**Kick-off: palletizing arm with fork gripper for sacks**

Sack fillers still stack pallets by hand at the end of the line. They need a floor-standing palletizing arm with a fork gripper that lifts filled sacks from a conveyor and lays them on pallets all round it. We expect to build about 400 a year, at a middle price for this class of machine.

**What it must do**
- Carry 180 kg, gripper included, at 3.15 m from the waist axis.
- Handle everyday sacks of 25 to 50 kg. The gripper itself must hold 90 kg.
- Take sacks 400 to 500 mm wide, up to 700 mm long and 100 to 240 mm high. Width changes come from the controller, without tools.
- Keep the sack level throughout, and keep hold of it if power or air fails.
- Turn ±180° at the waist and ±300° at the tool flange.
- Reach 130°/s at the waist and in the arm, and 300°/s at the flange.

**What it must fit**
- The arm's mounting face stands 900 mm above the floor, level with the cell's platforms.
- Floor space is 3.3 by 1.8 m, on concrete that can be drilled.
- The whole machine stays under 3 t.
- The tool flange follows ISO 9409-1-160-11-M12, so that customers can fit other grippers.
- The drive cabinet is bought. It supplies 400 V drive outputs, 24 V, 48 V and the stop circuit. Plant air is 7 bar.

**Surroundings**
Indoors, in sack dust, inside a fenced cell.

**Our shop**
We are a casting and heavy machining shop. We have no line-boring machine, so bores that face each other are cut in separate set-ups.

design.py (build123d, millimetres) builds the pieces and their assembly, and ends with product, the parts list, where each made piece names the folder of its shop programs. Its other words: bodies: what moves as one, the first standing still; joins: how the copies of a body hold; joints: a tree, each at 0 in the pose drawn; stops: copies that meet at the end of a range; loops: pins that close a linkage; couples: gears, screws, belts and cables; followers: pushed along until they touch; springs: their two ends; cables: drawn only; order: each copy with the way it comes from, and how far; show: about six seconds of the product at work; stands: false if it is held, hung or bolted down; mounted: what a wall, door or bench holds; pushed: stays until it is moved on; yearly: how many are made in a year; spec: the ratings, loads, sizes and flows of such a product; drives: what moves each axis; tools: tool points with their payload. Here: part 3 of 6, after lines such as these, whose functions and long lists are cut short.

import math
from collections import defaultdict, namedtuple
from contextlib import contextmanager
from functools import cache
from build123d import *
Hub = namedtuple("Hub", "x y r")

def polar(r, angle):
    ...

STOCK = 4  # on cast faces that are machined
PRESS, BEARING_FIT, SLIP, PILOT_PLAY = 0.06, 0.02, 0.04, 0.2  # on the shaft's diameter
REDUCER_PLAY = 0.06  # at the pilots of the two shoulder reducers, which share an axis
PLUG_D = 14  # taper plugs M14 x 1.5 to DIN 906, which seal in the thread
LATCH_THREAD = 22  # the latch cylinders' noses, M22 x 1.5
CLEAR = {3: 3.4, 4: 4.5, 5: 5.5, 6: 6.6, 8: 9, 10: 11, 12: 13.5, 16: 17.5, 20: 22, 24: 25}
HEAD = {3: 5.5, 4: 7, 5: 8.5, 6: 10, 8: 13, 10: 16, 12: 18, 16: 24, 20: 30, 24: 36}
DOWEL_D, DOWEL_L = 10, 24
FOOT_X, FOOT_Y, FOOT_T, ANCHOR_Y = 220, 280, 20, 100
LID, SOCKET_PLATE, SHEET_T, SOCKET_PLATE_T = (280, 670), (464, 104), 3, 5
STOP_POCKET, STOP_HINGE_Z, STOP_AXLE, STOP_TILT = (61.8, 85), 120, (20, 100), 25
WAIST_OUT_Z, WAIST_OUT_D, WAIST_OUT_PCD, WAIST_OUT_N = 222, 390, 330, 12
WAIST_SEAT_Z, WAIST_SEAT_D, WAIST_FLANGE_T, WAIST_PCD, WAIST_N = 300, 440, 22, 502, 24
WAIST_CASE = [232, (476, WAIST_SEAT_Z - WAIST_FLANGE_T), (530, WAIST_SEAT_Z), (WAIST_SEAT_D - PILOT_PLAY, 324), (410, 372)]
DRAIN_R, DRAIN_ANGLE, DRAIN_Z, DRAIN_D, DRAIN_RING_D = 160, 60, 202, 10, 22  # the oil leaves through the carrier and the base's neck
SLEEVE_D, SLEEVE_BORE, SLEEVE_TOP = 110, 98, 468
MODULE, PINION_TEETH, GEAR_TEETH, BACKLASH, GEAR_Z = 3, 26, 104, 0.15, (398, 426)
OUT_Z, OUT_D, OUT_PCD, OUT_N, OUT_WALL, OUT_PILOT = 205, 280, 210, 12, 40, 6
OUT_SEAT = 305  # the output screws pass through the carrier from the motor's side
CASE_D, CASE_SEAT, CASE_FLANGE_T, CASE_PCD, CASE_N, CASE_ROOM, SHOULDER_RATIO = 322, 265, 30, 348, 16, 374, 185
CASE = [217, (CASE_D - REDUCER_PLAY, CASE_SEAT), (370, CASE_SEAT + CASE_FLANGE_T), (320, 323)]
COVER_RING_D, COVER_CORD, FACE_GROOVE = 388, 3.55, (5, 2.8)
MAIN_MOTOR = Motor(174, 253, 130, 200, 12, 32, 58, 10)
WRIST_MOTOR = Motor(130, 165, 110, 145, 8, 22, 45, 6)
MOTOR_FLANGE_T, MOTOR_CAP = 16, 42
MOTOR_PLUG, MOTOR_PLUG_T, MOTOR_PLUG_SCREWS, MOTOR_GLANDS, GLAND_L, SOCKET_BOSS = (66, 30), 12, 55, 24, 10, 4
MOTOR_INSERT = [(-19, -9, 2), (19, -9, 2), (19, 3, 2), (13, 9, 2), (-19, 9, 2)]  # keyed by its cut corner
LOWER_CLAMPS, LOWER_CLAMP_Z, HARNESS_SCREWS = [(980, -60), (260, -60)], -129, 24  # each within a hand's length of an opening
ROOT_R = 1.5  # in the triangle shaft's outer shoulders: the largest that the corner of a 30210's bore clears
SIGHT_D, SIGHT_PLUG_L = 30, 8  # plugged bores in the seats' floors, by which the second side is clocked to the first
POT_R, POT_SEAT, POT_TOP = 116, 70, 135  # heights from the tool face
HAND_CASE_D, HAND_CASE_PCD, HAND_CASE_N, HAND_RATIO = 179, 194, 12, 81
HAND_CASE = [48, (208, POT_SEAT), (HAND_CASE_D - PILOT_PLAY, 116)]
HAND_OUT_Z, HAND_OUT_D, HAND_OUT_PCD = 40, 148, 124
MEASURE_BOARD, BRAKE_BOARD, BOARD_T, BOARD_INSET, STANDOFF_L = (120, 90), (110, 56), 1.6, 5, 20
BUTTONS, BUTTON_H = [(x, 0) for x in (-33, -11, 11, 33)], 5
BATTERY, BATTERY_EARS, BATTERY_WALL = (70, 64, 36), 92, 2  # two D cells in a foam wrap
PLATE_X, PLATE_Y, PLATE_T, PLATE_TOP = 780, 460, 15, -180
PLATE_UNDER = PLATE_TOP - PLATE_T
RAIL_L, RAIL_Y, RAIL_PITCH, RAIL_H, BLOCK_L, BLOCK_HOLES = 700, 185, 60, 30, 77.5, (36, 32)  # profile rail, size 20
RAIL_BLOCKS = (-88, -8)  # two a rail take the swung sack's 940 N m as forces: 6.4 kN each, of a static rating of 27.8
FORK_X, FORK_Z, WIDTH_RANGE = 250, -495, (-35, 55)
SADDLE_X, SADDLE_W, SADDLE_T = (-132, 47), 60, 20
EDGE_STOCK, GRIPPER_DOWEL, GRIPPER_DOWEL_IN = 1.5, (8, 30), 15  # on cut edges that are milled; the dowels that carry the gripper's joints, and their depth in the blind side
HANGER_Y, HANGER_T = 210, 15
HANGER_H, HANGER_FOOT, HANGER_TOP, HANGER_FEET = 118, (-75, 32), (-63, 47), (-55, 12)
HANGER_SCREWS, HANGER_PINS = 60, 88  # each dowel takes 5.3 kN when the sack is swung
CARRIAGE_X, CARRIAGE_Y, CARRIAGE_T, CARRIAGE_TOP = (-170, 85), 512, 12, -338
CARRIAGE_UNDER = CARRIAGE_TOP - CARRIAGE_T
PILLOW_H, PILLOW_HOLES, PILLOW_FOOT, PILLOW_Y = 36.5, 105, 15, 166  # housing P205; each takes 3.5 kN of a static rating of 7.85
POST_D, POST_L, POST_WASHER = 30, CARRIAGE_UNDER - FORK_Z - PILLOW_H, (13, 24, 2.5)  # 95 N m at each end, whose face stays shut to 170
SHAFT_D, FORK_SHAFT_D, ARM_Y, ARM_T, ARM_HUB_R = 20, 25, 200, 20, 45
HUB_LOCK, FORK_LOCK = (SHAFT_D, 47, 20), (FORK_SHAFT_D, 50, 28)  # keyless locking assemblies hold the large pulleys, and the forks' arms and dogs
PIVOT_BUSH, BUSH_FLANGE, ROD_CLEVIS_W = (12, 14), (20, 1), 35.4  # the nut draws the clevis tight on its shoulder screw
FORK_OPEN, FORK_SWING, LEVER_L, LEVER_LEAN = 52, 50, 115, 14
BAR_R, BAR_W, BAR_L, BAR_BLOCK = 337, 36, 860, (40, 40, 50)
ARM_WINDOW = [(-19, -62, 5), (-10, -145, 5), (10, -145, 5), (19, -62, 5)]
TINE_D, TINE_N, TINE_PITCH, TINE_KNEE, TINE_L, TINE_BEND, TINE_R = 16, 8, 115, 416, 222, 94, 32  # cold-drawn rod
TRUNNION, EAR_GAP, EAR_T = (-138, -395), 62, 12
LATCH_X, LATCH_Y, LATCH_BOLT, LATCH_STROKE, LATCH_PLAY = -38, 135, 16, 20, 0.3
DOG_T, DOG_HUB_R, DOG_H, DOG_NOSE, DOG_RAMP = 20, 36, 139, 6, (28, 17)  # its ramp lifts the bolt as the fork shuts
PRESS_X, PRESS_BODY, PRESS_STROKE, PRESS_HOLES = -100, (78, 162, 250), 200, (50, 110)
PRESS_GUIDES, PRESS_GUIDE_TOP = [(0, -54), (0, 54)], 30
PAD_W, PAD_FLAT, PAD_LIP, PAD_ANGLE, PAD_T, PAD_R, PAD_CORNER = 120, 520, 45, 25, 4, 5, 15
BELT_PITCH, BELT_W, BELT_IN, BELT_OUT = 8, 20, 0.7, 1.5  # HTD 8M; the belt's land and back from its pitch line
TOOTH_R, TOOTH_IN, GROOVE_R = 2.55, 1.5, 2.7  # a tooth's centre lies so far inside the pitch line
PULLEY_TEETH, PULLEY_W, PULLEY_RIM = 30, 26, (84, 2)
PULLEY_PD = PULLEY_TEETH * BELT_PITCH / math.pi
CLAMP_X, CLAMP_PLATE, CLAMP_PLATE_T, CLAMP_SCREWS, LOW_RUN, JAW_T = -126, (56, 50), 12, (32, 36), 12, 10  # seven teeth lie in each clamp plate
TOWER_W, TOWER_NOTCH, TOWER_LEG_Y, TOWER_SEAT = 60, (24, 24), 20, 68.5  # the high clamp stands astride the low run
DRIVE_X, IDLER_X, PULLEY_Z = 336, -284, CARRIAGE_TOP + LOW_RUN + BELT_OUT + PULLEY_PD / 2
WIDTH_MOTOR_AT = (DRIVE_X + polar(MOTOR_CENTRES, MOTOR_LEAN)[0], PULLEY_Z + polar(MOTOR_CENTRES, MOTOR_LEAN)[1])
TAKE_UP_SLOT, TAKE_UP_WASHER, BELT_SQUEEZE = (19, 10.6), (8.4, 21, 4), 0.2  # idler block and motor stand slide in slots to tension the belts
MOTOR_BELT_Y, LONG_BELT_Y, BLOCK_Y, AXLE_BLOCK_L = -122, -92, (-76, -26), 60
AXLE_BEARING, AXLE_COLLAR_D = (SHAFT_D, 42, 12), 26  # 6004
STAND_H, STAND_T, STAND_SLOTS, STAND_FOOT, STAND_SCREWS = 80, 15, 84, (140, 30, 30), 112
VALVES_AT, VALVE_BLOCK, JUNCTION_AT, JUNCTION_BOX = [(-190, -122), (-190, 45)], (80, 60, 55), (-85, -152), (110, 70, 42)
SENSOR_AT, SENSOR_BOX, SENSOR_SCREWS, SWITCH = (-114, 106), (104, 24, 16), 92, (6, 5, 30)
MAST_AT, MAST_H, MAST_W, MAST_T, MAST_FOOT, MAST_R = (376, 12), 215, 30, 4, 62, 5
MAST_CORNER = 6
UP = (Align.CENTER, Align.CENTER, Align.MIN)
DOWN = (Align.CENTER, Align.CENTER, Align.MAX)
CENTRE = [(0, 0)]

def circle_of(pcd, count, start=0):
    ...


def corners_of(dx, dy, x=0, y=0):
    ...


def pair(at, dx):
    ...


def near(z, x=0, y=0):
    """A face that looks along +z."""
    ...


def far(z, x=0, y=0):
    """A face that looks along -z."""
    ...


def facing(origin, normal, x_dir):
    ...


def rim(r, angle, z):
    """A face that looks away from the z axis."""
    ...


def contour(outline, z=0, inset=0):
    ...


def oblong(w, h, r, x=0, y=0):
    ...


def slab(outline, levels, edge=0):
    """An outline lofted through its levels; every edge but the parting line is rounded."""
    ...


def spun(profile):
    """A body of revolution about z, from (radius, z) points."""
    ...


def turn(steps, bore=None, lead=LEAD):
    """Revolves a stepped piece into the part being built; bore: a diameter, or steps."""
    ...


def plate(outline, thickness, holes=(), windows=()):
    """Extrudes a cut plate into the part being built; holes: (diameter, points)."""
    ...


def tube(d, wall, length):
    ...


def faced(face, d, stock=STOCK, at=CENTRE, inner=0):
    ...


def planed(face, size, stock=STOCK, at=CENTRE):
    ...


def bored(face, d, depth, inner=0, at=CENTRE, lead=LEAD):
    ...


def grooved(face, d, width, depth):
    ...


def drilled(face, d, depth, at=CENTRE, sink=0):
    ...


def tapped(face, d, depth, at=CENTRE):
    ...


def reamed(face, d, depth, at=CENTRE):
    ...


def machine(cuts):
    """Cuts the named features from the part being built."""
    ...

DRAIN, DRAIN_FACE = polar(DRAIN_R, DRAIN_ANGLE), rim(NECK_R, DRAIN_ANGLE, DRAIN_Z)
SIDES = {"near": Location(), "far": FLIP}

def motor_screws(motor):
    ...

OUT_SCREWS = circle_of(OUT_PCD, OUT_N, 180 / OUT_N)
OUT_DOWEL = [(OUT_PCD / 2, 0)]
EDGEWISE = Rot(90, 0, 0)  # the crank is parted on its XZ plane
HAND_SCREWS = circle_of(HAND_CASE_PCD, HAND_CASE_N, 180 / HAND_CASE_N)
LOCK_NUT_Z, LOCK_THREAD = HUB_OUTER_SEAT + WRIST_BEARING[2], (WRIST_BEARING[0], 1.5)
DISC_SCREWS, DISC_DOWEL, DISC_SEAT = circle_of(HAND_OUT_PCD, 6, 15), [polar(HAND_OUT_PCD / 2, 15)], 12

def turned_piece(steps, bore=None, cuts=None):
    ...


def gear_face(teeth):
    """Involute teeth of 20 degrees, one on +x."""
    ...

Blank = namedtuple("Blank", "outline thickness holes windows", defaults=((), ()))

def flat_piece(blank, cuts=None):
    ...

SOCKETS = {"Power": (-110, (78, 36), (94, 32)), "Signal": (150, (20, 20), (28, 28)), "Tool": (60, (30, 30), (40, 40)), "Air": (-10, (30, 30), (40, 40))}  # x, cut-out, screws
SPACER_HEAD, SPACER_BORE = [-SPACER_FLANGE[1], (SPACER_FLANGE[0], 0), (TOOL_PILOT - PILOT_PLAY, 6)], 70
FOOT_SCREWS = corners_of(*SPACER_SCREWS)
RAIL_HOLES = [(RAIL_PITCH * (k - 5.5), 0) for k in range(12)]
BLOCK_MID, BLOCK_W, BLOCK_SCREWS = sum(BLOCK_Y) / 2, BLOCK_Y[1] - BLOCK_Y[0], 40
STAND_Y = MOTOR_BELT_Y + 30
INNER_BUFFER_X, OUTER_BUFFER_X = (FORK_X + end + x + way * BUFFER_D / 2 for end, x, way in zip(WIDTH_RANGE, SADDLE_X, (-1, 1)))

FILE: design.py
BUFFERS = [(way * x, side * y) for way in (-1, 1) for side, x, y in ((-1, OUTER_BUFFER_X, RAIL_Y), (1, OUTER_BUFFER_X, RAIL_Y), (1, INNER_BUFFER_X, 155))]
TUBE_WINDOW_X = -272
STAND_FOOT_AT = (WIDTH_MOTOR_AT[0], STAND_Y + STAND_T + STAND_FOOT[1] / 2)
TAKE_UP_SLOTS = [oblong(*TAKE_UP_SLOT, 5, *at) for at in pair((IDLER_X, BLOCK_MID), BLOCK_SCREWS)]
DRIVER_WINDOWS = [oblong(46, 58, 6, way * (FORK_X + CLAMP_X), LONG_BELT_Y) for way in (-1, 1)]  # over the belt clamps' screws

VALVE_SCREWS = [(x + dx, y + dy) for x, y in VALVES_AT for dx, dy in ((-33, -23), (33, 23))]
JUNCTION_SCREWS, MAST_SCREWS = pair(JUNCTION_AT, 80), pair((MAST_AT[0] - 36, MAST_AT[1]), 28)
TOP_PLATE = Blank(oblong(PLATE_X, PLATE_Y, 15), PLATE_T, [(SPACER_BORE, CENTRE)],
                  [oblong(70, 46, 12, TUBE_WINDOW_X, y) for _, y in VALVES_AT] + [oblong(170, 130, 25, 225, 65), oblong(170, 56, 20, -270, 120), oblong(42, 226, 15, -351, -37), oblong(90, 50, 20, -195, -35), oblong(50, 24, 11, *JUNCTION_AT), oblong(124, 28, 8, 284, MOTOR_BELT_Y)]
                  + TAKE_UP_SLOTS + DRIVER_WINDOWS)
TOP_PLATE_CUTS = {
    "spacer screw holes": drilled(far(0), CLEAR[12], PLATE_T + 1, FOOT_SCREWS),
    "rail threads": tapped(far(0), 5, PLATE_T + 2, [(x, y) for x, _ in RAIL_HOLES for y in (-RAIL_Y, RAIL_Y)]),
    "buffer threads": tapped(near(PLATE_T), 8, PLATE_T + 3, BUFFERS),
    "axle block and stand screw holes": drilled(near(PLATE_T), CLEAR[8], PLATE_T + 1, pair((DRIVE_X, BLOCK_MID), BLOCK_SCREWS) + pair(STAND_FOOT_AT, STAND_SCREWS)),
    "valve threads": tapped(near(PLATE_T), 5, PLATE_T + 2, VALVE_SCREWS),
    "junction box screw holes": drilled(far(0), CLEAR[5], PLATE_T + 1, [(x, -y) for x, y in JUNCTION_SCREWS]),
    "mast threads": tapped(near(PLATE_T), 6, PLATE_T + 2, MAST_SCREWS),
}


def make_top_plate():
    return flat_piece(TOP_PLATE, TOP_PLATE_CUTS)


WIDTH_MOTOR_SCREWS, WIDTH_PILOT, STAND_SCREW_Z = circle_of(100, 4, 45), 60, 20
STAND_NOTCHES = [(x + way * TAKE_UP_SLOT[1] / 2, y - STAND_H, r) for x in (-STAND_SLOTS / 2, STAND_SLOTS / 2) for way, y, r in ((-1, 0, 1), (-1, 26, 5), (1, 26, 5), (1, 0, 1))]
MOTOR_STAND = Blank([(-76, -STAND_H, 3), *STAND_NOTCHES, (76, -STAND_H, 3), (72, 0, 60), (56, 50, 10), (-56, 50, 10), (-72, 0, 60)], STAND_T, [(WIDTH_PILOT + 0.5, CENTRE)])
MOTOR_STAND_CUTS = {"motor screw holes": drilled(near(STAND_T), CLEAR[6], STAND_T + 1, WIDTH_MOTOR_SCREWS)}
STAND_FOOT_CUTS = {"foot threads": tapped(far(0), 8, 20, pair((0, 0), STAND_SCREWS)),
                   "stand threads": tapped(rim(STAND_FOOT[1] / 2, -90, STAND_SCREW_Z), 8, 20, pair((0, 0), STAND_SLOTS))}


def make_motor_stand():
    return flat_piece(MOTOR_STAND, MOTOR_STAND_CUTS)


def make_stand_foot():
    with BuildPart() as foot:
        Box(*STAND_FOOT, align=UP)
        machine(STAND_FOOT_CUTS)
    return foot.part


BLOCK_H, BLOCK_CHIN = PLATE_UNDER - PULLEY_Z, 28
AXLE_BLOCK_CUTS = {
    **{f"{side} bearing seat": bored(turned * near(BLOCK_W / 2), AXLE_BEARING[1] - BEARING_FIT, AXLE_BEARING[2], lead=0.5) for side, turned in SIDES.items()},
    "axle way": bored(near(BLOCK_W / 2 - AXLE_BEARING[2]), 36, BLOCK_W - 2 * AXLE_BEARING[2] + 1, lead=0),
    "threads": tapped(facing((0, BLOCK_H, 0), (0, 1, 0), (1, 0, 0)), 8, 20, pair((0, 0), BLOCK_SCREWS)),
}


def make_axle_block():
    with BuildPart() as block:
        with Locations((0, BLOCK_H)):
            Box(AXLE_BLOCK_L, BLOCK_H + BLOCK_CHIN, BLOCK_W, align=(Align.CENTER, Align.MAX, Align.CENTER))
        machine(AXLE_BLOCK_CUTS)
    return block.part


def axle(outer_belt):
    """Steps of a pulley axle; z is -y of the gripper."""
    return [-BLOCK_Y[1] - 5, (AXLE_COLLAR_D, -BLOCK_Y[1]), (AXLE_BEARING[0] - 0.01, PULLEY_W / 2 - outer_belt)]


DRIVE_AXLE, IDLER_AXLE = axle(MOTOR_BELT_Y), axle(LONG_BELT_Y)
AXLE_SPACER = (SHAFT_D + PILOT_PLAY, AXLE_COLLAR_D, BLOCK_Y[0] - LONG_BELT_Y - PULLEY_W / 2)


def make_drive_axle():
    return turned_piece(DRIVE_AXLE)


def make_idler_axle():
    return turned_piece(IDLER_AXLE)


MAST_CLAMPS = (100, MAST_H - 18)


def make_hose_mast():
    with BuildPart() as mast:
        with BuildSketch(Plane.XZ) as section:
            Polygon((-MAST_FOOT, 0), (0, 0), (0, MAST_H), (-MAST_T, MAST_H), (-MAST_T, MAST_T), (-MAST_FOOT, MAST_T), align=None)
            fillet(section.vertices().sort_by_distance((0, 0))[0], MAST_R + MAST_T)
            fillet(section.vertices().sort_by_distance((-MAST_T, MAST_T))[0], MAST_R)
        extrude(amount=MAST_W / 2, both=True)
        fillet([*mast.edges().filter_by(Axis.X).group_by(Axis.Z)[-1], *mast.edges().filter_by(Axis.Z).group_by(Axis.X)[0]], MAST_CORNER)
        with Locations(*[(x - MAST_AT[0], 0) for x, _ in MAST_SCREWS], *[Pos(0, 0, z) * Rot(0, 90, 0) for z in MAST_CLAMPS]):
            Cylinder(CLEAR[6] / 2, 3 * MAST_T, mode=Mode.SUBTRACT)
    return mast.part


# ======== Carriages: x outward from the fork's shaft
SADDLE_Z, SADDLE_L, HANGER_MID = PLATE_UNDER - RAIL_H - SADDLE_T, SADDLE_X[1] - SADDLE_X[0], sum(HANGER_TOP) / 2
SADDLE_BLANK = Blank(oblong(SADDLE_L, SADDLE_W + EDGE_STOCK, 1, sum(SADDLE_X) / 2, HANGER_Y - (SADDLE_W - EDGE_STOCK) / 2), SADDLE_T)
SADDLE_EDGE = facing((0, HANGER_Y, SADDLE_T / 2), (0, 1, 0), (1, 0, 0))
SADDLE_CUTS = {"screw holes": drilled(far(0), CLEAR[5], SADDLE_T + 1, [at for x in RAIL_BLOCKS for at in corners_of(*BLOCK_HOLES, x, -RAIL_Y)]),
               "hanger face": planed(SADDLE_EDGE, (SADDLE_L + 2, SADDLE_T + 4), EDGE_STOCK, [(sum(SADDLE_X) / 2, 0)]),
               "hanger threads": tapped(SADDLE_EDGE, 10, 23, pair((HANGER_MID, 0), HANGER_SCREWS)),
               "dowel holes": reamed(SADDLE_EDGE, GRIPPER_DOWEL[0], GRIPPER_DOWEL_IN + 1, pair((HANGER_MID, 0), HANGER_PINS))}
HANGER_BLANK = Blank([*[(x, -EDGE_STOCK, 1) for x in HANGER_FOOT], *[(x, HANGER_H, 3) for x in HANGER_TOP[::-1]]], HANGER_T)
HANGER_SOLE, HANGER_JOINT = facing((0, 0, HANGER_T / 2), (0, -1, 0), (1, 0, 0)), (HANGER_MID, SADDLE_Z + SADDLE_T / 2 - CARRIAGE_TOP)
HANGER_CUTS = {"screw holes": drilled(near(HANGER_T), CLEAR[10], HANGER_T + 1, pair(HANGER_JOINT, HANGER_SCREWS)),
               "dowel holes": reamed(near(HANGER_T), GRIPPER_DOWEL[0], HANGER_T + 1, pair(HANGER_JOINT, HANGER_PINS)),
               "spare holes": drilled(near(HANGER_T), CLEAR[8], HANGER_T + 1, pair((-22, 32), 56)),
               "sole": planed(HANGER_SOLE, (HANGER_FOOT[1] - HANGER_FOOT[0] + 4, HANGER_T + 5), EDGE_STOCK, [(sum(HANGER_FOOT) / 2, 0)]),
               "foot threads": tapped(HANGER_SOLE, 8, 21, [(x, 0) for x in HANGER_FEET])}
POSTS, LATCHES = corners_of(PILLOW_HOLES, 2 * PILLOW_Y), {"lever": (LATCH_X, LATCH_Y), "swing": (LATCH_X, -LATCH_Y)}
TOWER_SCREWS, TOWER_PINS = [(0, way * TOWER_LEG_Y) for way in (-1, 1)], pair((0, -TOWER_LEG_Y), 40)
CYLINDER_Y, EAR_SCREWS = ARM_Y + ARM_T / 2, 36
CARRIAGE_PLATE = Blank(oblong(CARRIAGE_X[1] - CARRIAGE_X[0], CARRIAGE_Y, 8, sum(CARRIAGE_X) / 2), CARRIAGE_T, (), [oblong(116, 216, 25, 5), oblong(60, 96, 15, -125, -190)])
CARRIAGE_PLATE_CUTS = {
    "post screw holes": drilled(near(CARRIAGE_T), CLEAR[12], CARRIAGE_T + 1, POSTS),
    "hanger screw holes": drilled(far(0), CLEAR[8], CARRIAGE_T + 1, [(x, way * (HANGER_Y + HANGER_T / 2)) for x in HANGER_FEET for way in (-1, 1)]),
    "press screw holes": drilled(near(CARRIAGE_T), CLEAR[8], CARRIAGE_T + 1, corners_of(*PRESS_HOLES, PRESS_X)),
    "ear screw holes": drilled(near(CARRIAGE_T), CLEAR[6], CARRIAGE_T + 1, corners_of(EAR_SCREWS, EAR_GAP + EAR_T, TRUNNION[0], CYLINDER_Y)),
    "guide rod ways": drilled(near(CARRIAGE_T), 22, CARRIAGE_T + 1, [(PRESS_X, y) for _, y in PRESS_GUIDES]),
    "low clamp threads": tapped(near(CARRIAGE_T), 6, CARRIAGE_T + 2, corners_of(*CLAMP_SCREWS, CLAMP_X, -LONG_BELT_Y)),
    "high clamp threads": tapped(near(CARRIAGE_T, CLAMP_X, LONG_BELT_Y), 8, CARRIAGE_T + 3, TOWER_SCREWS),
    "high clamp dowel holes": reamed(near(CARRIAGE_T, CLAMP_X, LONG_BELT_Y), GRIPPER_DOWEL[0], CARRIAGE_T + 1, TOWER_PINS),
    "latch threads": tapped(near(CARRIAGE_T), LATCH_THREAD, CARRIAGE_T + 4, list(LATCHES.values())),
    "sensor box threads": tapped(near(CARRIAGE_T), 4, CARRIAGE_T + 2, pair(SENSOR_AT, SENSOR_SCREWS)),
}
POST, POST_CUTS = [0, (POST_D, POST_L)], {"top thread": tapped(near(POST_L), 12, 27), "bottom thread": tapped(far(0), 12, 27)}
EAR_H = CARRIAGE_UNDER - TRUNNION[1]
TRUNNION_EAR = Blank([Hub(0, 0, 15), (30, EAR_H, 2), (-30, EAR_H, 2)], EAR_T)
TRUNNION_EAR_CUTS = {"bush seat": reamed(near(EAR_T), PIVOT_BUSH[1], EAR_T + 1),
                     "threads": tapped(facing((0, EAR_H, EAR_T / 2), (0, 1, 0), (1, 0, 0)), 6, 15, pair((0, 0), EAR_SCREWS))}
HIGH_RUN = PULLEY_Z + PULLEY_PD / 2 - BELT_IN - CLAMP_PLATE_T - CARRIAGE_TOP
# The belt's back lies in a channel, whose sides the clamp plate is screwed down on, metal to metal.
CHANNEL, CHANNEL_DEPTH = (CLAMP_PLATE[0] + 2, BELT_W + 2), BELT_IN + BELT_OUT - BELT_SQUEEZE
LOW_CLAMP_H = LOW_RUN + CHANNEL_DEPTH
LOW_CLAMP, BELT_JAW = (Blank(oblong(*CLAMP_PLATE, 3), thickness) for thickness in (LOW_CLAMP_H + 1, JAW_T))
LOW_CLAMP_CUTS = {"seat": planed(near(LOW_CLAMP_H), (CLAMP_PLATE[0] + 2, CLAMP_PLATE[1] + 2), 1), "channel": planed(near(LOW_RUN), CHANNEL, CHANNEL_DEPTH),
                  "screw holes": drilled(near(LOW_CLAMP_H), CLEAR[6], LOW_CLAMP_H + 1, corners_of(*CLAMP_SCREWS))}
BELT_JAW_CUTS = {"channel": planed(far(CHANNEL_DEPTH), CHANNEL, CHANNEL_DEPTH), "screw holes": drilled(far(0), CLEAR[6], JAW_T + 1, corners_of(*CLAMP_SCREWS))}
HIGH_CLAMP_CUTS = {
    "sole": planed(far(0), (TOWER_W + 4, TOWER_W + 4), EDGE_STOCK),
    "notch": planed(far(TOWER_NOTCH[1]), (TOWER_W + 2, TOWER_NOTCH[0]), TOWER_NOTCH[1]),
    "guide rod relief": faced(far(TOWER_NOTCH[1], PRESS_X - CLAMP_X, PRESS_GUIDES[0][1] - LONG_BELT_Y), 26, TOWER_NOTCH[1]),
    "dowel holes": reamed(far(0), GRIPPER_DOWEL[0], GRIPPER_DOWEL_IN + 1, [(x, -y) for x, y in TOWER_PINS]),
    "top": planed(near(HIGH_RUN), (TOWER_W + 4, TOWER_W + 4), EDGE_STOCK),
    "counterbores": faced(near(TOWER_SEAT), 15, HIGH_RUN - TOWER_SEAT, TOWER_SCREWS),
    "screw holes": drilled(near(TOWER_SEAT), CLEAR[8], TOWER_SEAT + 0.5, TOWER_SCREWS),
    "clamp threads": tapped(near(HIGH_RUN), 6, 16, corners_of(*CLAMP_SCREWS)),
}


def make_saddle():
    return flat_piece(SADDLE_BLANK, SADDLE_CUTS)


def make_hanger():
    return flat_piece(HANGER_BLANK, HANGER_CUTS)


def make_carriage_plate():
    return flat_piece(CARRIAGE_PLATE, CARRIAGE_PLATE_CUTS)


def make_post():
    return turned_piece(POST, cuts=POST_CUTS)


def make_trunnion_ear():
    return flat_piece(TRUNNION_EAR, TRUNNION_EAR_CUTS)


def make_low_clamp():
    return flat_piece(LOW_CLAMP, LOW_CLAMP_CUTS)


def make_high_clamp():
    with BuildPart() as tower:
        Box(TOWER_W, TOWER_W, HIGH_RUN, align=UP)
        machine(HIGH_CLAMP_CUTS)
    return tower.part


def make_belt_jaw():
    return flat_piece(BELT_JAW, BELT_JAW_CUTS)


def make_press_pad():
    """Its ends turn up, so that it doesn't tear the sack."""
    bend = Vector(PAD_FLAT / 2, PAD_R + PAD_T)
    with BuildPart() as pad:
        with BuildSketch(Plane.YZ):
            with BuildLine():
                ends = []
                for r in (PAD_R, PAD_R + PAD_T):
                    arc = CenterArc(bend, r, -90, PAD_ANGLE)
                    Line((0, bend.Y - r), arc @ 0)
                    ends.append(PolarLine(arc @ 1, PAD_LIP, PAD_ANGLE) @ 1)
                Line(*ends)
                Line((0, 0), (0, PAD_T))
            make_face()
            mirror(about=Plane.YZ)
        extrude(amount=PAD_W / 2, both=True)
        fillet([edge for k in (0, -1) for edge in pad.faces().sort_by(Axis.Y)[k].edges().sort_by(SortBy.LENGTH)[:2]], PAD_CORNER)
        with Locations(*corners_of(*PRESS_HOLES)):
            Hole(CLEAR[8] / 2)
    return pad.part


# ======== Forks: about the shaft, the arm along -y
SHAFT_HALF, BAR_TOP = ARM_Y + FORK_LOCK[2] + 2, BAR_W / 2 - BAR_R
FORK_SHAFT, SHAFT_LEAD = [-SHAFT_HALF, (FORK_SHAFT_D, SHAFT_HALF)], 0.4
LEVER_PIN = polar(LEVER_L, 90 + LEVER_LEAN - FORK_OPEN)
ARM_SCREWS, ARM_PINS = ([(-x, BAR_TOP + 12), (x, BAR_TOP + 40)] for x in (10, -10))  # on the two diagonals; the dowels take the bar's 222 N m with 3.2 kN each
ARM_TIP = [(way * BAR_BLOCK[0] / 2, BAR_TOP + 1, 4) for way in (-1, 1)]
HUB_HOLE = [(FORK_LOCK[1] - STOCK, CENTRE)]
SWING_ARM = Blank([Hub(0, 0, ARM_HUB_R), *ARM_TIP], ARM_T, HUB_HOLE, [ARM_WINDOW])
LEVER_ARM = Blank([Hub(0, 0, ARM_HUB_R), *ARM_TIP, (ARM_HUB_R, 0, 30), Hub(*LEVER_PIN, 16), (13, 61, 60)], ARM_T, HUB_HOLE, [ARM_WINDOW])
DOG_FACE = LATCH_X + LATCH_BOLT / 2 + LATCH_PLAY  # the dog stands along y when the fork is shut
LATCH_DOG = Blank([Hub(0, 0, DOG_HUB_R), (DOG_FACE + DOG_NOSE + DOG_RAMP[0], DOG_H - DOG_RAMP[1], 8), (DOG_FACE + DOG_NOSE, DOG_H, 8), (DOG_FACE, DOG_H, 1), (DOG_FACE, DOG_H - 40, 20)], DOG_T, HUB_HOLE)


def hub_bore(thickness):
    return {"hub bore": bored(near(thickness), FORK_LOCK[1], thickness + 1, FORK_LOCK[1] - STOCK, lead=0.5)}


def arm_cuts(screws, pins):
    return {**hub_bore(ARM_T), "screw holes": drilled(near(ARM_T), CLEAR[8], ARM_T + 1, screws), "dowel holes": reamed(near(ARM_T), GRIPPER_DOWEL[0], ARM_T + 1, pins)}


SWING_ARM_CUTS, LATCH_DOG_CUTS = arm_cuts(ARM_SCREWS, ARM_PINS), hub_bore(DOG_T)
LEVER_ARM_CUTS = {**arm_cuts(ARM_PINS, ARM_SCREWS), "bush seat": reamed(near(ARM_T), PIVOT_BUSH[1], ARM_T + 1, [LEVER_PIN])}  # its block is turned round
BAR_SCREWS = [(x, ARM_Y + ARM_T + BAR_BLOCK[1] - 10) for x in (-10, 10)]
TINES = [TINE_PITCH * (k - (TINE_N - 1) / 2) for k in range(TINE_N)]
BAR_BLOCK_CUTS = {"arm threads": tapped(far(0), 8, 17, [(x, BAR_TOP + BAR_BLOCK[2] / 2 - y) for x, y in ARM_SCREWS]),
                  "dowel holes": reamed(far(0), GRIPPER_DOWEL[0], GRIPPER_DOWEL_IN + 1, [(x, BAR_TOP + BAR_BLOCK[2] / 2 - y) for x, y in ARM_PINS]),
                  "bar threads": tapped(facing((0, -BAR_BLOCK[2] / 2, -ARM_Y - ARM_T), (0, -1, 0), (1, 0, 0)), 8, 17, BAR_SCREWS)}
BAR_UNDER = facing((0, -BAR_W / 2, 0), (0, -1, 0), (1, 0, 0))
TINE_BAR_CUTS = {
    "tine holes": reamed(BAR_UNDER, TINE_D, BAR_W + 1, [(0, z) for z in TINES]),
    "block screw holes": drilled(BAR_UNDER, CLEAR[8], BAR_W + 1, [(x, way * z) for x, z in BAR_SCREWS for way in (-1, 1)]),
    "cross screw holes": drilled(facing((BAR_W / 2, 0, 0), (1, 0, 0), (0, 1, 0)), CLEAR[5], BAR_W / 2 - 4, [(0, z) for z in TINES]),
    "cross screw threads": tapped(facing((-BAR_W / 2, 0, 0), (-1, 0, 0), (0, 1, 0)), 5, BAR_W / 2 - 5, [(0, z) for z in TINES]),
}
TINE_SETBACK = TINE_R * math.tan(math.radians(TINE_BEND / 2))
TINE_LEG, TINE_TOE, TINE_HOLE, TINE_CHAMFER = TINE_KNEE + BAR_TOP - TINE_SETBACK, TINE_L - TINE_SETBACK, CLEAR[5], 3


def make_fork_shaft():
    with BuildPart() as shaft:
        turn(FORK_SHAFT, lead=SHAFT_LEAD)
    return shaft.part


def make_swing_arm():
    return flat_piece(SWING_ARM, SWING_ARM_CUTS)


def make_lever_arm():
    return flat_piece(LEVER_ARM, LEVER_ARM_CUTS)


def make_latch_dog():
    return flat_piece(LATCH_DOG, LATCH_DOG_CUTS)


def make_bar_block():
    with BuildPart() as block:
        Box(BAR_BLOCK[0], BAR_BLOCK[2], BAR_BLOCK[1], align=UP)
        machine(BAR_BLOCK_CUTS)
    return block.part


def make_tine_bar():
    with BuildPart() as bar:
        Box(BAR_W, BAR_W, BAR_L)
        machine(TINE_BAR_CUTS)
    return bar.part


def make_tine():
    with BuildPart() as tine:
        with BuildLine():
            leg = Line((0, 0), (0, -TINE_LEG))
            knee = JernArc(leg @ 1, leg % 1, TINE_R, -TINE_BEND)
            Line(knee @ 1, knee @ 1 + (knee % 1) * TINE_TOE)
        with BuildSketch(Plane.XZ):
            Circle(TINE_D / 2)
        sweep()
        chamfer(tine.faces().filter_by(GeomType.PLANE).edges(), TINE_CHAMFER)
        with Locations(Pos(0, -BAR_W / 2) * Rot(0, 90, 0)):
            Cylinder(TINE_HOLE / 2, 2 * TINE_D, mode=Mode.SUBTRACT)
    return tine.part


# ======== Bought parts, to their catalogue sizes
def ring(bore, outside, width, z=0):
    with BuildPart() as piece:
        turn([z, (outside, z + width)], bore, lead=0)
    return piece.part


def hex_socket(across, top, depth):
    with BuildSketch(Plane.XY.offset(top)) as socket:
        RegularPolygon(across / 2, 6, major_radius=False)
    extrude(socket.sketch, -depth, mode=Mode.SUBTRACT)


@cache
def make_screw(d, length):
    with BuildPart() as screw:
        turn([-length, (d, 0), (HEAD[d], d)], lead=0)
        chamfer(screw.edges().sort_by(Axis.Z)[0], 0.6)
        hex_socket(0.8 * d, d, 0.55 * d)
    return screw.part


def make_sunk_screw(d=6, length=20):
    with BuildPart() as screw:
        add(spun([(0, -length), (d / 2, -length), (d / 2, -0.62 * d), (1.12 * d, 0), (0, 0)]))
        hex_socket(2 * d / 3, 0, 0.43 * d)
    return screw.part


def make_set_screw(d=6, length=10):
    with BuildPart() as screw:
        Cylinder(d / 2, length, align=DOWN)
        hex_socket(d / 2, 0, 0.39 * length)
    return screw.part


def make_button_screw(d=8, length=16):
    with BuildPart() as screw:
        add(spun([(0, -length), (d / 2, -length), (d / 2, 0), (7, 0), (7, 0.7), (6.3, 1.8), (2.8, 4.4), (0, 4.4)]))
        hex_socket(4.5, 4.4, 2.6)
    return screw.part


def make_shoulder_screw():
    with BuildPart() as screw:
        turn([-51, (10, -35), (PIVOT_BUSH[0] - SLIP, 0), (18, 9)], lead=0.4)
        hex_socket(6, 9, 5)
    return screw.part


def make_nut():
    with BuildPart() as nut:
        with BuildSketch():
            RegularPolygon(8, 6, major_radius=False)
        extrude(amount=8.4)
        Cylinder(7, 11.4, align=UP)
        Hole(5)
    return nut.part


def make_oil_plug():
    with BuildPart() as plug:
        Cylinder(PLUG_D / 2, 10, align=DOWN)
        hex_socket(7, 0, 5)
    return plug.part


def make_fitting(d, stud_l, across, steps):
    """A screw-in nipple with a hexagon; steps: the hexagon's height, then what stands on it."""
    with BuildPart() as fitting:
        turn([-stud_l, (d, steps[0]), *steps[1:]], lead=0.6)
        with BuildSketch():
            RegularPolygon(across / 2, 6, major_radius=False)
        extrude(amount=steps[0])
    return fitting.part


def make_cup_plug():
    with BuildPart() as plug:
        turn([-SIGHT_PLUG_L, (SIGHT_D + PRESS, 0)], lead=0.4)
        Cylinder(SIGHT_D / 2 - 1.2, SIGHT_PLUG_L - 1.2, align=DOWN, mode=Mode.SUBTRACT)
    return plug.part


def make_screw_cap():
    with BuildPart() as cap:
        turn([0, (19, 1.5)], lead=0.5)
        with BuildSketch():
            RegularPolygon(3.21, 6, major_radius=False)
        extrude(amount=-4)
    return cap.part


def make_anchor():
    """Drawn from the floor up."""
    with BuildPart() as anchor:
        turn([-FOOT_T, (20, 0), (37, 3), (20, 28)], lead=0)
        with BuildSketch(Plane.XY.offset(3)):
            RegularPolygon(15, 6, major_radius=False)
        extrude(amount=16)
    return anchor.part


def make_dowel(d=DOWEL_D, length=DOWEL_L):
    return turned_piece([0, (d, length)])


def make_stop_axle():
    """Ground to m6 for its reamed seat. The thread in its end, by which it is drawn out, is left off"""
    return turned_piece([0, (STOP_AXLE[0] + BEARING_FIT, STOP_AXLE[1])])


def make_hub_lock(size=HUB_LOCK, count=8):
    """Its screws draw two slit cones together, which grip shaft and bore; drawn as one ring"""
    bore, outside, width = size
    heads = [(x, y, width) for x, y in circle_of((bore + outside) / 2, count)]
    with BuildPart() as lock:
        turn([0, (outside + SLIP, width)], bore - SLIP, lead=0.5)
        with PolarLocations(outside / 2, 1, 180 / count):
            Box(outside - bore + 2, 1, width, align=UP, mode=Mode.SUBTRACT)
        with Locations(*heads):
            Cylinder(HEAD[6] / 2, 6, align=UP)
        with BuildSketch(*[Pos(*head) for head in heads]):
            RegularPolygon(2.5, 6, major_radius=False)
        extrude(amount=6, mode=Mode.SUBTRACT)
    return lock.part


def make_ear_bush():
    with BuildPart() as bush:
        turn([-BUSH_FLANGE[1], (BUSH_FLANGE[0], 0), (PIVOT_BUSH[1] + SLIP, EAR_T - BUSH_FLANGE[1])], PIVOT_BUSH[0], lead=0.3)
    return bush.part


def make_circlip():
    with BuildPart() as clip:
        tube(75, 5, 2.5)
        with Locations((35, 0)):
            Box(20, 14, 6, mode=Mode.SUBTRACT)
    return clip.part


def make_lock_nut():
    with BuildPart() as nut:
        turn([0, (70, 11)], LOCK_THREAD[0])
        with PolarLocations(35, 4):
            Box(5, 6, 30, mode=Mode.SUBTRACT)
    return nut.part


def make_o_ring(d=COVER_RING_D):
    with BuildPart() as seal:
        Torus(d / 2, COVER_CORD / 2)
    return seal.part


def make_seal(size):
    bore, outside, width = size
    with BuildPart() as seal:
        turn([0, (outside, width)], [0, (outside - 8, width - 3), (bore, width)], lead=0)
    return seal.part


def raceway(size, z):
    return 0.14 * size[0] + 0.36 * size[1] + 0.25 * (z - size[3] / 2)


def make_cup(size):
    """The outer ring of a taper roller bearing, its back on z = 0."""
    return spun([(raceway(size, 0), 0), (size[1] / 2, 0), (size[1] / 2, size[3]), (raceway(size, size[3]), size[3])])


def make_cone(size):
    """The inner ring, with the rollers as one band, its back at the bearing's width."""
    bore, outside, width, cup = size
    rib = bore / 2 + 0.15 * (outside - bore)
    return spun([(bore / 2, 2), (raceway(size, 2) - 0.04, 2), (raceway(size, cup) - 0.04, cup), (rib, width - 2), (rib, width), (bore / 2 + ROOT_R, width), (bore / 2, width - ROOT_R)])


def barrel(size, play):
    """(radius, z) points of the raceway; the rolling elements are drawn as part of the inner ring."""
    middle, width = (size[0] + size[1]) / 4 + play, size[2]
    return [(middle - 2, 0), (middle - 2, 4), (middle + 2, 8), (middle + 2, width - 8), (middle - 2, width - 4), (middle - 2, width)]


def make_outer_ring(size):
    return spun([(size[1] / 2, size[2]), (size[1] / 2, 0), *barrel(size, 0.03)])


def make_inner_ring(size):
    return spun([(size[0] / 2, size[2]), (size[0] / 2, 0), *barrel(size, 0)])


def make_buffer(d, height, stud, length):
    with BuildPart() as buffer:
        turn([-length, (stud, 0), (d, height)], lead=0)
        fillet(buffer.edges().sort_by(Axis.Z)[-1], 3)
    return buffer.part


# O-rings that come on the units' pilots, squeezed by a fifth: the seat's diameter, z, cord
WAIST_RING, SHOULDER_RING, HAND_RING = (WAIST_SEAT_D, WAIST_SEAT_Z + 8, 3.55), (CASE_D, CASE_SEAT - 8, 3.55), (HAND_CASE_D, POT_SEAT + 8, 2.65)
WAIST_FACE_RING_D = 180


def motor_ring(motor):
    return motor.pilot, -3, 1.8


def ring_groove(d, z, cord):
    return {"O-ring groove": grooved(near(z + 0.65 * cord), d, 1.6 * cord, 1.3 * cord)}


def make_pilot_ring(d, z, cord):
    with BuildPart() as seal:
        with Locations((0, 0, z)):
            Torus(d / 2 - 0.3 * cord, cord / 2)
    return seal.part


# ---- Servo motors: flange face on z = 0, shaft toward -z, cable outlets toward -y
def motor_inside(motor):
    """Bore, and where the stator, the brake and the housing end."""
    end = motor.length - MOTOR_CAP
    return round(0.84 * motor.square), end - 52, end - 16, end


def motor_bearing(motor):
    return motor.shaft + 3, 2 * motor.shaft - 2, 14


def socket_face(motor):
    return Pos(0, -motor.square / 2 - SOCKET_BOSS, motor.length - MOTOR_CAP / 2 - 2) * EDGEWISE


def socket_cuts(motor):
    return {"plug threads": tapped(socket_face(motor), 4, 10, pair((0, 0), MOTOR_PLUG_SCREWS))}


def outlet(motor):
    """Where the power cable leaves the plug; the resolver's cable leaves beside it."""
    return (socket_face(motor) * near(MOTOR_PLUG_T + GLAND_L, -MOTOR_GLANDS / 2)).position


def motor_section(motor, z, diagonal):
    with BuildSketch(Plane.XY.offset(z)) as section:
        Rectangle(motor.square, motor.square)
        Rectangle(diagonal, diagonal, rotation=45, mode=Mode.INTERSECT)
        fillet(section.vertices(), 8)
    return section.sketch


def make_motor_housing(motor):
    bore, _, shield, end = motor_inside(motor)
    with BuildPart() as housing:
        extrude(motor_section(motor, 0, motor.pcd + 2.3 * motor.screw), MOTOR_FLANGE_T)
        extrude(motor_section(motor, 0, motor.pcd), end)
        Cylinder((motor.pilot - SLIP) / 2, 5, align=DOWN)
        with Locations(*[(x, y, MOTOR_FLANGE_T) for x, y in circle_of(motor.pcd + 14, 4, 45)]):
            Cylinder(HEAD[motor.screw] / 2 + 9, end, align=UP, mode=Mode.SUBTRACT)  # flutes for the key
        with Locations(*motor_screws(motor)):
            Hole(CLEAR[motor.screw] / 2)
        Hole(motor_bearing(motor)[1] / 2)
        with Locations((0, 0, MOTOR_FLANGE_T)):
            Cylinder(bore / 2, shield - MOTOR_FLANGE_T, align=UP, mode=Mode.SUBTRACT)
        machine(ring_groove(*motor_ring(motor)))
    return housing.part


def make_motor_cap(motor):
    bore, _, _, end = motor_inside(motor)
    diagonal = motor.pcd - HEAD[motor.screw] - 4
    with BuildPart() as cap:
        extrude(motor_section(motor, end, diagonal), MOTOR_CAP)
        fillet(cap.edges().group_by(Axis.Z)[-1], 6)
        add(socket_face(motor) * slab(oblong(*MOTOR_PLUG, 4), [(-16, 0), (0, 0)]))
        add(socket_face(motor) * slab(MOTOR_INSERT, [(-MOTOR_PLUG_T, 0), (1, 0)]), mode=Mode.SUBTRACT)
        with Locations((0, 0, end)):
            Cylinder(bore / 2, MOTOR_CAP - 5, align=UP, mode=Mode.SUBTRACT)
        with Locations(*[(x, y, motor.length - 4) for x, y in circle_of(diagonal - 9, 4, 45)]):  # the heads of its four screws
            Cylinder(5, 5, align=UP, mode=Mode.SUBTRACT)
            Cylinder(3.5, 4, align=UP)
        machine(socket_cuts(motor))
    return cap.part


def make_motor_plug():
    with BuildPart() as plug:
        plate(oblong(*MOTOR_PLUG, 4), MOTOR_PLUG_T, [(CLEAR[4], pair((0, 0), MOTOR_PLUG_SCREWS))])
        add(slab(MOTOR_INSERT, [(1 - MOTOR_PLUG_T, 0.5), (0, 0.1)]))
        with Locations(*pair((0, 0), MOTOR_GLANDS)):
            Cylinder(10, MOTOR_PLUG_T + GLAND_L, align=UP)
    return plug.part


def make_stator(motor):
    bore, end, _, _ = motor_inside(motor)
    return turned_piece([20, (bore - 10, 36), (bore, end - 16), (bore - 10, end)], round(0.6 * bore) + 2)


def rotor_cuts(motor):
    return {"end thread": tapped(far(-motor.reach), 10, 24)}


def make_rotor(motor):
    bore, stator_end, _, end = motor_inside(motor)
    journal = motor_bearing(motor)[0] - SLIP
    with BuildPart() as rotor:
        turn([-motor.reach, (motor.shaft + BEARING_FIT, -8), (journal, 36), (round(0.6 * bore), stator_end - 16), (journal, end), (20, end + 24)])
        with Locations((motor.shaft / 2, 0, -motor.reach / 2 - 4)):
            Box(5, motor.key, motor.reach - 18)  # key
        machine(rotor_cuts(motor))
    return rotor.part


def make_brake(motor):
    bore, stator_end, shield, _ = motor_inside(motor)
    return ring(motor_bearing(motor)[0] + 1, bore - 16, shield - stator_end - 4, stator_end + 4)


def make_resolver(motor):
    return ring(21, motor_bearing(motor)[1] + 12, 22, motor_inside(motor)[3])


# ---- Cycloidal reducers: the case holds the pin ring, the carrier the cranks and discs, and a main bearing on each of its two flanges
WAIST_CARRIER_CUTS = {"threads": tapped(far(WAIST_OUT_Z), 16, 30, circle_of(WAIST_OUT_PCD, WAIST_OUT_N, 15)), "dowel hole": reamed(far(WAIST_OUT_Z), DOWEL_D, 13, [(WAIST_OUT_PCD / 2, 0)])}

SHOULDER_CARRIER_CUTS = {"counterbores": faced(near(OUT_SEAT), 26, CASE[-1][1] - OUT_SEAT, OUT_SCREWS), "screw holes": drilled(near(OUT_SEAT), CLEAR[16], OUT_SEAT - OUT_Z + 1, OUT_SCREWS),
                         "dowel hole": reamed(far(OUT_Z), DOWEL_D, 13, OUT_DOWEL), "input way": bored(near(CASE[-1][1]), MAIN_MOTOR.shaft + 18, 89)}
HAND_CARRIER_CUTS = {"threads": tapped(far(HAND_OUT_Z), 10, 20, DISC_SCREWS), "dowel hole": reamed(far(HAND_OUT_Z), DOWEL_D, 13, [(x, -y) for x, y in DISC_DOWEL]),
                     "input way": bored(near(HAND_CASE[-1][1]), WRIST_MOTOR.shaft + 18, 59), "drain": tapped(far(HAND_OUT_Z), PLUG_D, 17)}
HAND_SCREW_SEAT = HAND_CASE[0] + 9


def make_waist_case():
    return turned_piece(WAIST_CASE, [WAIST_CASE[0], (WAIST_OUT_D + 0.1, 262.1), (340.1, 351.9), (380.1, WAIST_CASE[-1][1])],
                        {"screw holes": drilled(near(WAIST_SEAT_Z), CLEAR[12], WAIST_FLANGE_T + 1, circle_of(WAIST_PCD, WAIST_N)), **ring_groove(*WAIST_RING),
                         "scallops": faced(near(WAIST_SEAT_Z - WAIST_FLANGE_T), 50, WAIST_FLANGE_T, circle_of(564, WAIST_N, 180 / WAIST_N))})


def make_waist_carrier():
    return turned_piece([WAIST_OUT_Z, (WAIST_OUT_D - PILOT_PLAY, 262), (340, 352), (380, WAIST_CASE[-1][1])], [WAIST_OUT_Z, (138, 339.9), (175.1, 358.1), (138, WAIST_CASE[-1][1])],
                        {**WAIST_CARRIER_CUTS, "O-ring groove": grooved(far(WAIST_OUT_Z), WAIST_FACE_RING_D, *FACE_GROOVE),
                         "oil way": drilled(far(WAIST_OUT_Z, *DRAIN), DRAIN_D, WAIST_CASE[-1][1] - WAIST_OUT_Z + 1), "drain O-ring groove": grooved(far(WAIST_OUT_Z, *DRAIN), DRAIN_RING_D, *FACE_GROOVE)})


def make_centre_gear():
    with BuildPart() as gear:
        extrude(Pos(0, 0, GEAR_Z[0]) * gear_face(GEAR_TEETH), GEAR_Z[1] - GEAR_Z[0], dir=(0, 0, 1))
        turn([330, (137.9, 340), (175, 358), (137.9, WAIST_CASE[-1][1] + 0.1), (160, GEAR_Z[0] + 2)])
        Hole(SLEEVE_D / 2 + 5)
    return gear.part


def make_shoulder_case():
    return turned_piece(CASE, [CASE[0], (OUT_D + 0.1, 245.1), (250.1, 302.9), (OUT_D + 0.1, CASE[-1][1])], {"screw holes": drilled(far(CASE_SEAT), CLEAR[12], CASE_FLANGE_T + 1, circle_of(CASE_PCD, CASE_N)), **ring_groove(*SHOULDER_RING)})


def make_shoulder_carrier():
    return turned_piece([OUT_Z, (OUT_D - REDUCER_PLAY, 245), (250, 303), (OUT_D, CASE[-1][1])], cuts=SHOULDER_CARRIER_CUTS)


def make_hand_case():
    return turned_piece(HAND_CASE, [HAND_CASE[0], (HAND_OUT_D + 0.1, 68.1), (124.1, 103.9), (140.1, HAND_CASE[-1][1])],
                        {"counterbores": faced(far(HAND_SCREW_SEAT), 15, 9, HAND_SCREWS), "screw holes": drilled(far(HAND_SCREW_SEAT), CLEAR[8], 14, HAND_SCREWS), **ring_groove(*HAND_RING)})


def make_hand_carrier():
    return turned_piece([HAND_OUT_Z, (HAND_OUT_D - PILOT_PLAY, 68), (124, 104), (140, HAND_CASE[-1][1])], cuts=HAND_CARRIER_CUTS)


def make_input_gear(motor, length, seat):
    """Tight on the keyed shaft, and drawn against its shoulder by a bolt."""
    with BuildPart() as gear:
        turn([-length, (motor.shaft + 16, -8)], [-length, (HEAD[10] + 1, -seat), (CLEAR[10], -motor.reach - 1), (motor.shaft, -8)], lead=0.4)
        with Locations((motor.shaft / 2, 0)):
            Box(6, motor.key, motor.reach + 1, align=DOWN, mode=Mode.SUBTRACT)
    return gear.part


# ---- Electrics
STANDOFF_CUTS, BATTERY_EAR_T = {"thread": tapped(near(STANDOFF_L), 3, 9)}, 3


def make_standoff():
    with BuildPart() as standoff:
        Cylinder(2.1, STANDOFF_L, align=UP)
        machine(STANDOFF_CUTS)
    return standoff.part


def make_earth_lug():
    with BuildPart() as lug:
        plate([(-3, -22, 1), (3, -22, 1), Hub(0, 0, 6)], 2, [(CLEAR[6], CENTRE)])
        with Locations((0, -17)):
            Box(6, 10, 7, align=UP)
    return lug.part


def make_battery():
    with BuildPart() as battery:
        Box(*BATTERY, align=DOWN)
        fillet(battery.edges().filter_by(Axis.Z), 5)
    return battery.part


def make_battery_box():
    length, width, height = BATTERY
    with BuildPart() as box:
        with BuildSketch():
            RectangleRounded(length + 2 * BATTERY_WALL, width + 2 * BATTERY_WALL, 5 + BATTERY_WALL)
        extrude(amount=-height - BATTERY_WALL)
        with BuildSketch(Plane.XY.offset(SHEET_T - STANDOFF_L)):
            SlotCenterToCenter(BATTERY_EARS, 11)
            with Locations(*pair((0, 0), BATTERY_EARS)):
                Circle(CLEAR[3] / 2, mode=Mode.SUBTRACT)
        extrude(amount=-BATTERY_EAR_T)
        Cylinder(6, height + 8, align=DOWN)
        Hole(2.2)  # the lead's gland
        add(make_battery(), mode=Mode.SUBTRACT)
    return box.part


def make_button_boot():
    return turned_piece([BUTTON_H + 0.3 - STANDOFF_L, (6, -SHEET_T), (12.4, 0), (17, 4)])


def make_socket(name):
    _, size, screws = SOCKETS[name]
    with BuildPart() as socket:
        plate(oblong(screws[0] + 12, screws[1] + 12, 5), 5, [(CLEAR[4], corners_of(*screws))])
        with BuildSketch(Plane.XY.offset(-20)):
            RectangleRounded(size[0] - 1, size[1] - 1, 5 if name == "Power" else size[1] / 2 - 1)
        extrude(amount=48)
        with BuildSketch(Plane.XY.offset(28)):
            RectangleRounded(size[0] - 7, size[1] - 7, 3 if name == "Power" else size[1] / 2 - 4)
            if name != "Air":
                with Locations((0, size[1] / 2 - 3)):
                    Rectangle(2, 4, mode=Mode.SUBTRACT)  # key
        extrude(amount=-48 if name == "Air" else -16, mode=Mode.SUBTRACT)
    return socket.part


CLAMP_BORE, CLAMP_H = 46, 36
HOSE_CLAMP_CUTS, HARNESS_CLAMP_CUTS = {"thread": tapped(far(0), 6, 8)}, {"threads": tapped(far(0), 6, 12, pair((0, 0), HARNESS_SCREWS))}


def clamp_eye(plane):
    """Its cap opens, so that the harness is laid in with its plugs on; the cap's joint is left off"""
    with BuildSketch(plane) as eye:
        add(Face(contour([(-12, 0, 2), (12, 0, 2), Hub(0, CLAMP_H, CLAMP_BORE / 2 + 3)])))
        with Locations((0, CLAMP_H)):
            Circle(CLAMP_BORE / 2, mode=Mode.SUBTRACT)
    extrude(eye.sketch, 7, both=True)


def make_hose_clamp():
    with BuildPart() as clamp:
        clamp_eye(Plane.XZ)
        machine(HOSE_CLAMP_CUTS)
    return clamp.part


def make_conduit_clamp():
    with BuildPart() as clamp:
        clamp_eye(Plane.XZ)
        Cylinder(4, 12, align=DOWN)
    return clamp.part


def make_harness_clamp():
    with BuildPart() as clamp:
        clamp_eye(Plane.YZ)
        plate(oblong(HARNESS_SCREWS + 12, 24, 4), 12)
        machine(HARNESS_CLAMP_CUTS)
    return clamp.part


JUNCTION_CUTS = {"threads": tapped(far(0), 5, 7, pair((0, 0), 80))}
JUNCTION_SOCKETS = {"supply": drilled(rim(JUNCTION_BOX[0] / 2, 0, 18), 23, 10), "sensors": drilled(far(0), 12, 10, pair((0, 0), 24))}
JUNCTION_GLANDS = [Pos(x, 0) * rim(JUNCTION_BOX[1] / 2 + 8, 90, 24) for x in (-39, 0, 20)]
PLUG_L = {12: 30, 23: 42}  # round plugs, by their threads
SENSOR_PLUGS = [near(SENSOR_BOX[2] + 18, x) for x in range(-35, 36, 14)]


def make_junction_box():
    with BuildPart() as box:
        Box(*JUNCTION_BOX, align=UP)
        fillet(box.edges().filter_by(Axis.Z), 6)
        chamfer(box.edges().group_by(Axis.Z)[-1], 2)
        with BuildSketch(Plane.XY.offset(JUNCTION_BOX[2] - 9)):  # the lid's seam
            Rectangle(JUNCTION_BOX[0] + 2, JUNCTION_BOX[1] + 2)
            RectangleRounded(JUNCTION_BOX[0] - 2, JUNCTION_BOX[1] - 2, 5, mode=Mode.SUBTRACT)
        extrude(amount=1, mode=Mode.SUBTRACT)
        with Locations(*[(x, y, JUNCTION_BOX[2] - 3) for x, y in corners_of(JUNCTION_BOX[0] - 16, JUNCTION_BOX[1] - 16)]):  # the heads of its screws
            Cylinder(4, 3, align=UP, mode=Mode.SUBTRACT)
            Cylinder(3, 2, align=UP)
        with Locations(*JUNCTION_GLANDS):
            Cylinder(6, 10, align=DOWN)
        with Locations(Pos(-28, 0) * rim(JUNCTION_BOX[1] / 2, -90, 17)):
            Cylinder(9, 8, align=UP)  # the capped service socket
        machine(JUNCTION_CUTS | JUNCTION_SOCKETS)
    return box.part


def make_round_plug(d):
    return make_fitting(d, 8, d + 3, [7, (d + 2, PLUG_L[d])])


def make_sensor_box():
    with BuildPart() as box:
        plate(oblong(*SENSOR_BOX[:2], 5), SENSOR_BOX[2], [(CLEAR[4], pair((0, 0), SENSOR_SCREWS))])
        with Locations(*SENSOR_PLUGS):
            Cylinder(5, 20, align=DOWN)
    return box.part


def make_switch():
    with BuildPart() as switch:
        Box(*SWITCH)
    return switch.part


# ---- Gripper units
RAIL_BLOCK_CUTS = {"threads": tapped(near(RAIL_H), 5, 6.5, corners_of(*BLOCK_HOLES))}
OUTLETS, COLLAR_SCREW = corners_of(28, 18), Pos(0, -FORK_SHAFT_D / 2 - 10, 21) * EDGEWISE


def rail_section(play):
    w, waist = 10 + play, 7.3 + play
    half = [(w, 0), (w, 8), (waist, 10), (waist, 12), (w, 14), (w, 17.5 + play)]
    with BuildSketch(Plane.YZ) as section:
        Polygon(*half, *[(-y, z) for y, z in half[::-1]], align=None)
    return section.sketch


def make_rail():
    with BuildPart() as rail:
        extrude(rail_section(0), RAIL_L / 2, both=True)
        with Locations(*[(x, y, 17.5) for x, y in RAIL_HOLES]):
            CounterBoreHole(3, 4.75, 8.5)
    return rail.part


def make_rail_block():
    with BuildPart() as block:
        with Locations((0, 0, 4.6)):
            Box(50.5, 44, RAIL_H - 4.6, align=UP)
            Box(BLOCK_L, 42.6, RAIL_H - 6, align=UP)
        extrude(rail_section(0.1), BLOCK_L, both=True, mode=Mode.SUBTRACT)
        machine(RAIL_BLOCK_CUTS)
    return block.part


def make_pillow_block():
    """About its shaft, the foot toward +y."""
    with BuildPart() as block:
        Cylinder(34.5, 27)
        with Locations((0, PILLOW_H / 2)):
            Box(72, PILLOW_H, 27)
        with BuildSketch(Plane.XZ.offset(-PILLOW_H)):
            RectangleRounded(140, 38, 11)
            with Locations(*pair((0, 0), PILLOW_HOLES)):
                SlotOverall(19, 13, mode=Mode.SUBTRACT)
        extrude(amount=PILLOW_FOOT)
        Hole(16.9)
    return block.part


def make_pillow_block_ring():
    with BuildPart() as collared:
        turn([-17.5, (33.7, 13.6), (38, 27)], FORK_SHAFT_D + BEARING_FIT, lead=0)
        with Locations(COLLAR_SCREW):
            Cylinder(3, 12, align=DOWN, mode=Mode.SUBTRACT)
    return collared.part


PULLEY_SCREW = rim(SHAFT_D / 2 + 10, 90, PULLEY_W / 2 + 6)


def toothed_wheel(bore, *hub):
    """A flanged pulley in the part being built, a groove on +x."""
    (rim_d, rim_t), half = PULLEY_RIM, PULLEY_W / 2
    turn([-half, (rim_d, rim_t - half), (PULLEY_PD - 2 * BELT_IN, half - rim_t), (rim_d, half), *hub], bore, lead=0)
    with BuildSketch() as grooves:
        with PolarLocations(PULLEY_PD / 2 - TOOTH_IN, PULLEY_TEETH):
            Circle(GROOVE_R)
    extrude(grooves.sketch, half - rim_t, both=True, mode=Mode.SUBTRACT)


def make_pulley():
    with BuildPart() as pulley:
        toothed_wheel(HUB_LOCK[1])
    return pulley.part


def make_motor_pulley():
    with BuildPart() as pulley:
        toothed_wheel(SHAFT_D, (40, PULLEY_W / 2 + 12))
        with Locations((SHAFT_D / 2, 0)):
            Box(5.6, 6, 3 * PULLEY_W, mode=Mode.SUBTRACT)  # keyway to DIN 6885
        with Locations(PULLEY_SCREW):
            Cylinder(3, 15, align=DOWN, mode=Mode.SUBTRACT)
    return pulley.part


def tooth_centres(centres):
    """Counter-clockwise round a belt, from under its first pulley."""
    half, r = centres + math.pi * PULLEY_PD / 2, PULLEY_PD / 2 - TOOTH_IN
    for k in range(round(2 * half / BELT_PITCH)):
        back, along = divmod(k * BELT_PITCH, half)
        x, y = polar(r, math.degrees(2 * max(0, along - centres) / PULLEY_PD) - 90)
        x += min(along, centres)
        yield (centres - x, -y) if back else (x, y)


def make_belt(centres):
    with BuildPart() as belt:
        with BuildSketch():
            with Locations((centres / 2, 0)):
                SlotCenterToCenter(centres, PULLEY_PD + 2 * BELT_OUT)
                SlotCenterToCenter(centres, PULLEY_PD - 2 * BELT_IN, mode=Mode.SUBTRACT)
            with Locations(*tooth_centres(centres)):
                Circle(TOOTH_R)
        extrude(amount=BELT_W / 2, both=True)
    return belt.part


def make_clamp_plate():
    with BuildPart() as clamp:
        plate(oblong(*CLAMP_PLATE, 1), CLAMP_PLATE_T, [(CLEAR[6], corners_of(*CLAMP_SCREWS))])
        with BuildSketch(Plane.XZ):
            with Locations((0, CLAMP_PLATE_T + BELT_IN - TOOTH_IN)):
                with GridLocations(BELT_PITCH, 0, CLAMP_PLATE[0] // BELT_PITCH, 1):
                    Circle(GROOVE_R)
        extrude(amount=BELT_W / 2 + 1, both=True, mode=Mode.SUBTRACT)
    return clamp.part


WIDTH_MOTOR_L, WIDTH_MOTOR_CUTS = 195, {"threads": tapped(far(0), 6, 13, WIDTH_MOTOR_SCREWS)}
WIDTH_SOCKETS = {"power": drilled(near(WIDTH_MOTOR_L, 13), 23, 10), "encoder": drilled(near(WIDTH_MOTOR_L, -16), 12, 10)}


def make_width_motor():
    with BuildPart() as motor:
        Box(90, 90, 70, align=UP)
        fillet(motor.edges().filter_by(Axis.Z), 8)
        turn([-4, (WIDTH_PILOT, 10), (80, 170), (60, WIDTH_MOTOR_L)])
        Cylinder(SHAFT_D / 2 + 0.05, 60, mode=Mode.SUBTRACT)
        machine(WIDTH_MOTOR_CUTS | WIDTH_SOCKETS)
    return motor.part


def make_width_shaft():
    end = MOTOR_BELT_Y - STAND_Y - STAND_T - PULLEY_W / 2
    with BuildPart() as shaft:
        turn([end, (SHAFT_D - 0.01, 29.9)])
        with Locations((SHAFT_D / 2, 0, end + 3)):
            Box(5, 6, 32, align=UP)  # key
    return shaft.part


INLET = facing((VALVE_BLOCK[0] / 2, 9, 30), (1, 0, 0), (0, 1, 0))
INLET_L, INLET_SWITCH = 36, 28


def make_inlet_valve():
    """A non-return valve with a push-in mouth; the pressure switch stands on its hose side."""
    with BuildPart() as valve:
        turn([0, (16, INLET_L)])
        with Locations((0, INLET_SWITCH / 2, 22)):
            Box(12, INLET_SWITCH, 14)
    return valve.part


def make_valve_block():
    with BuildPart() as valves:
        Box(*VALVE_BLOCK[:2], 10, align=UP)
        with Locations((0, -9), (0, 9)):
            Box(VALVE_BLOCK[0], 17, VALVE_BLOCK[2], align=UP)
        with Locations(*OUTLETS):
            Cylinder(7, VALVE_BLOCK[2] + 10, align=UP)
        with Locations((31, 0)):
            Cylinder(8, VALVE_BLOCK[2] + 14, align=UP)  # the regulator's locking knob
        with Locations(*[(x - VALVES_AT[0][0], y - VALVES_AT[0][1]) for x, y in VALVE_SCREWS[:2]]):
            Hole(CLEAR[5] / 2)
    return valves.part


def lever_reach(swing):
    """From the trunnion to the lever's pin."""
    return Vector(polar(LEVER_L, 90 + LEVER_LEAN - swing)) + Vector(-TRUNNION[0], FORK_Z - TRUNNION[1])


FORK_REACH = lever_reach(0).length
FORK_STROKE = lever_reach(FORK_SWING).length - FORK_REACH
FORK_PORTS, FORK_PORT_H, FORK_PISTON = (-32, -190), 40, -170
FORK_BRANCHES = [Pos(0, FORK_PORT_H - 6, FORK_PORTS[0]) * Rot(0, angle, 0) * near(15) for angle in (-110, -170)]
FORK_SWITCHES = [Pos(0, -26.5 - SWITCH[1] / 2, z) for z in (FORK_PISTON + 12, -64)]
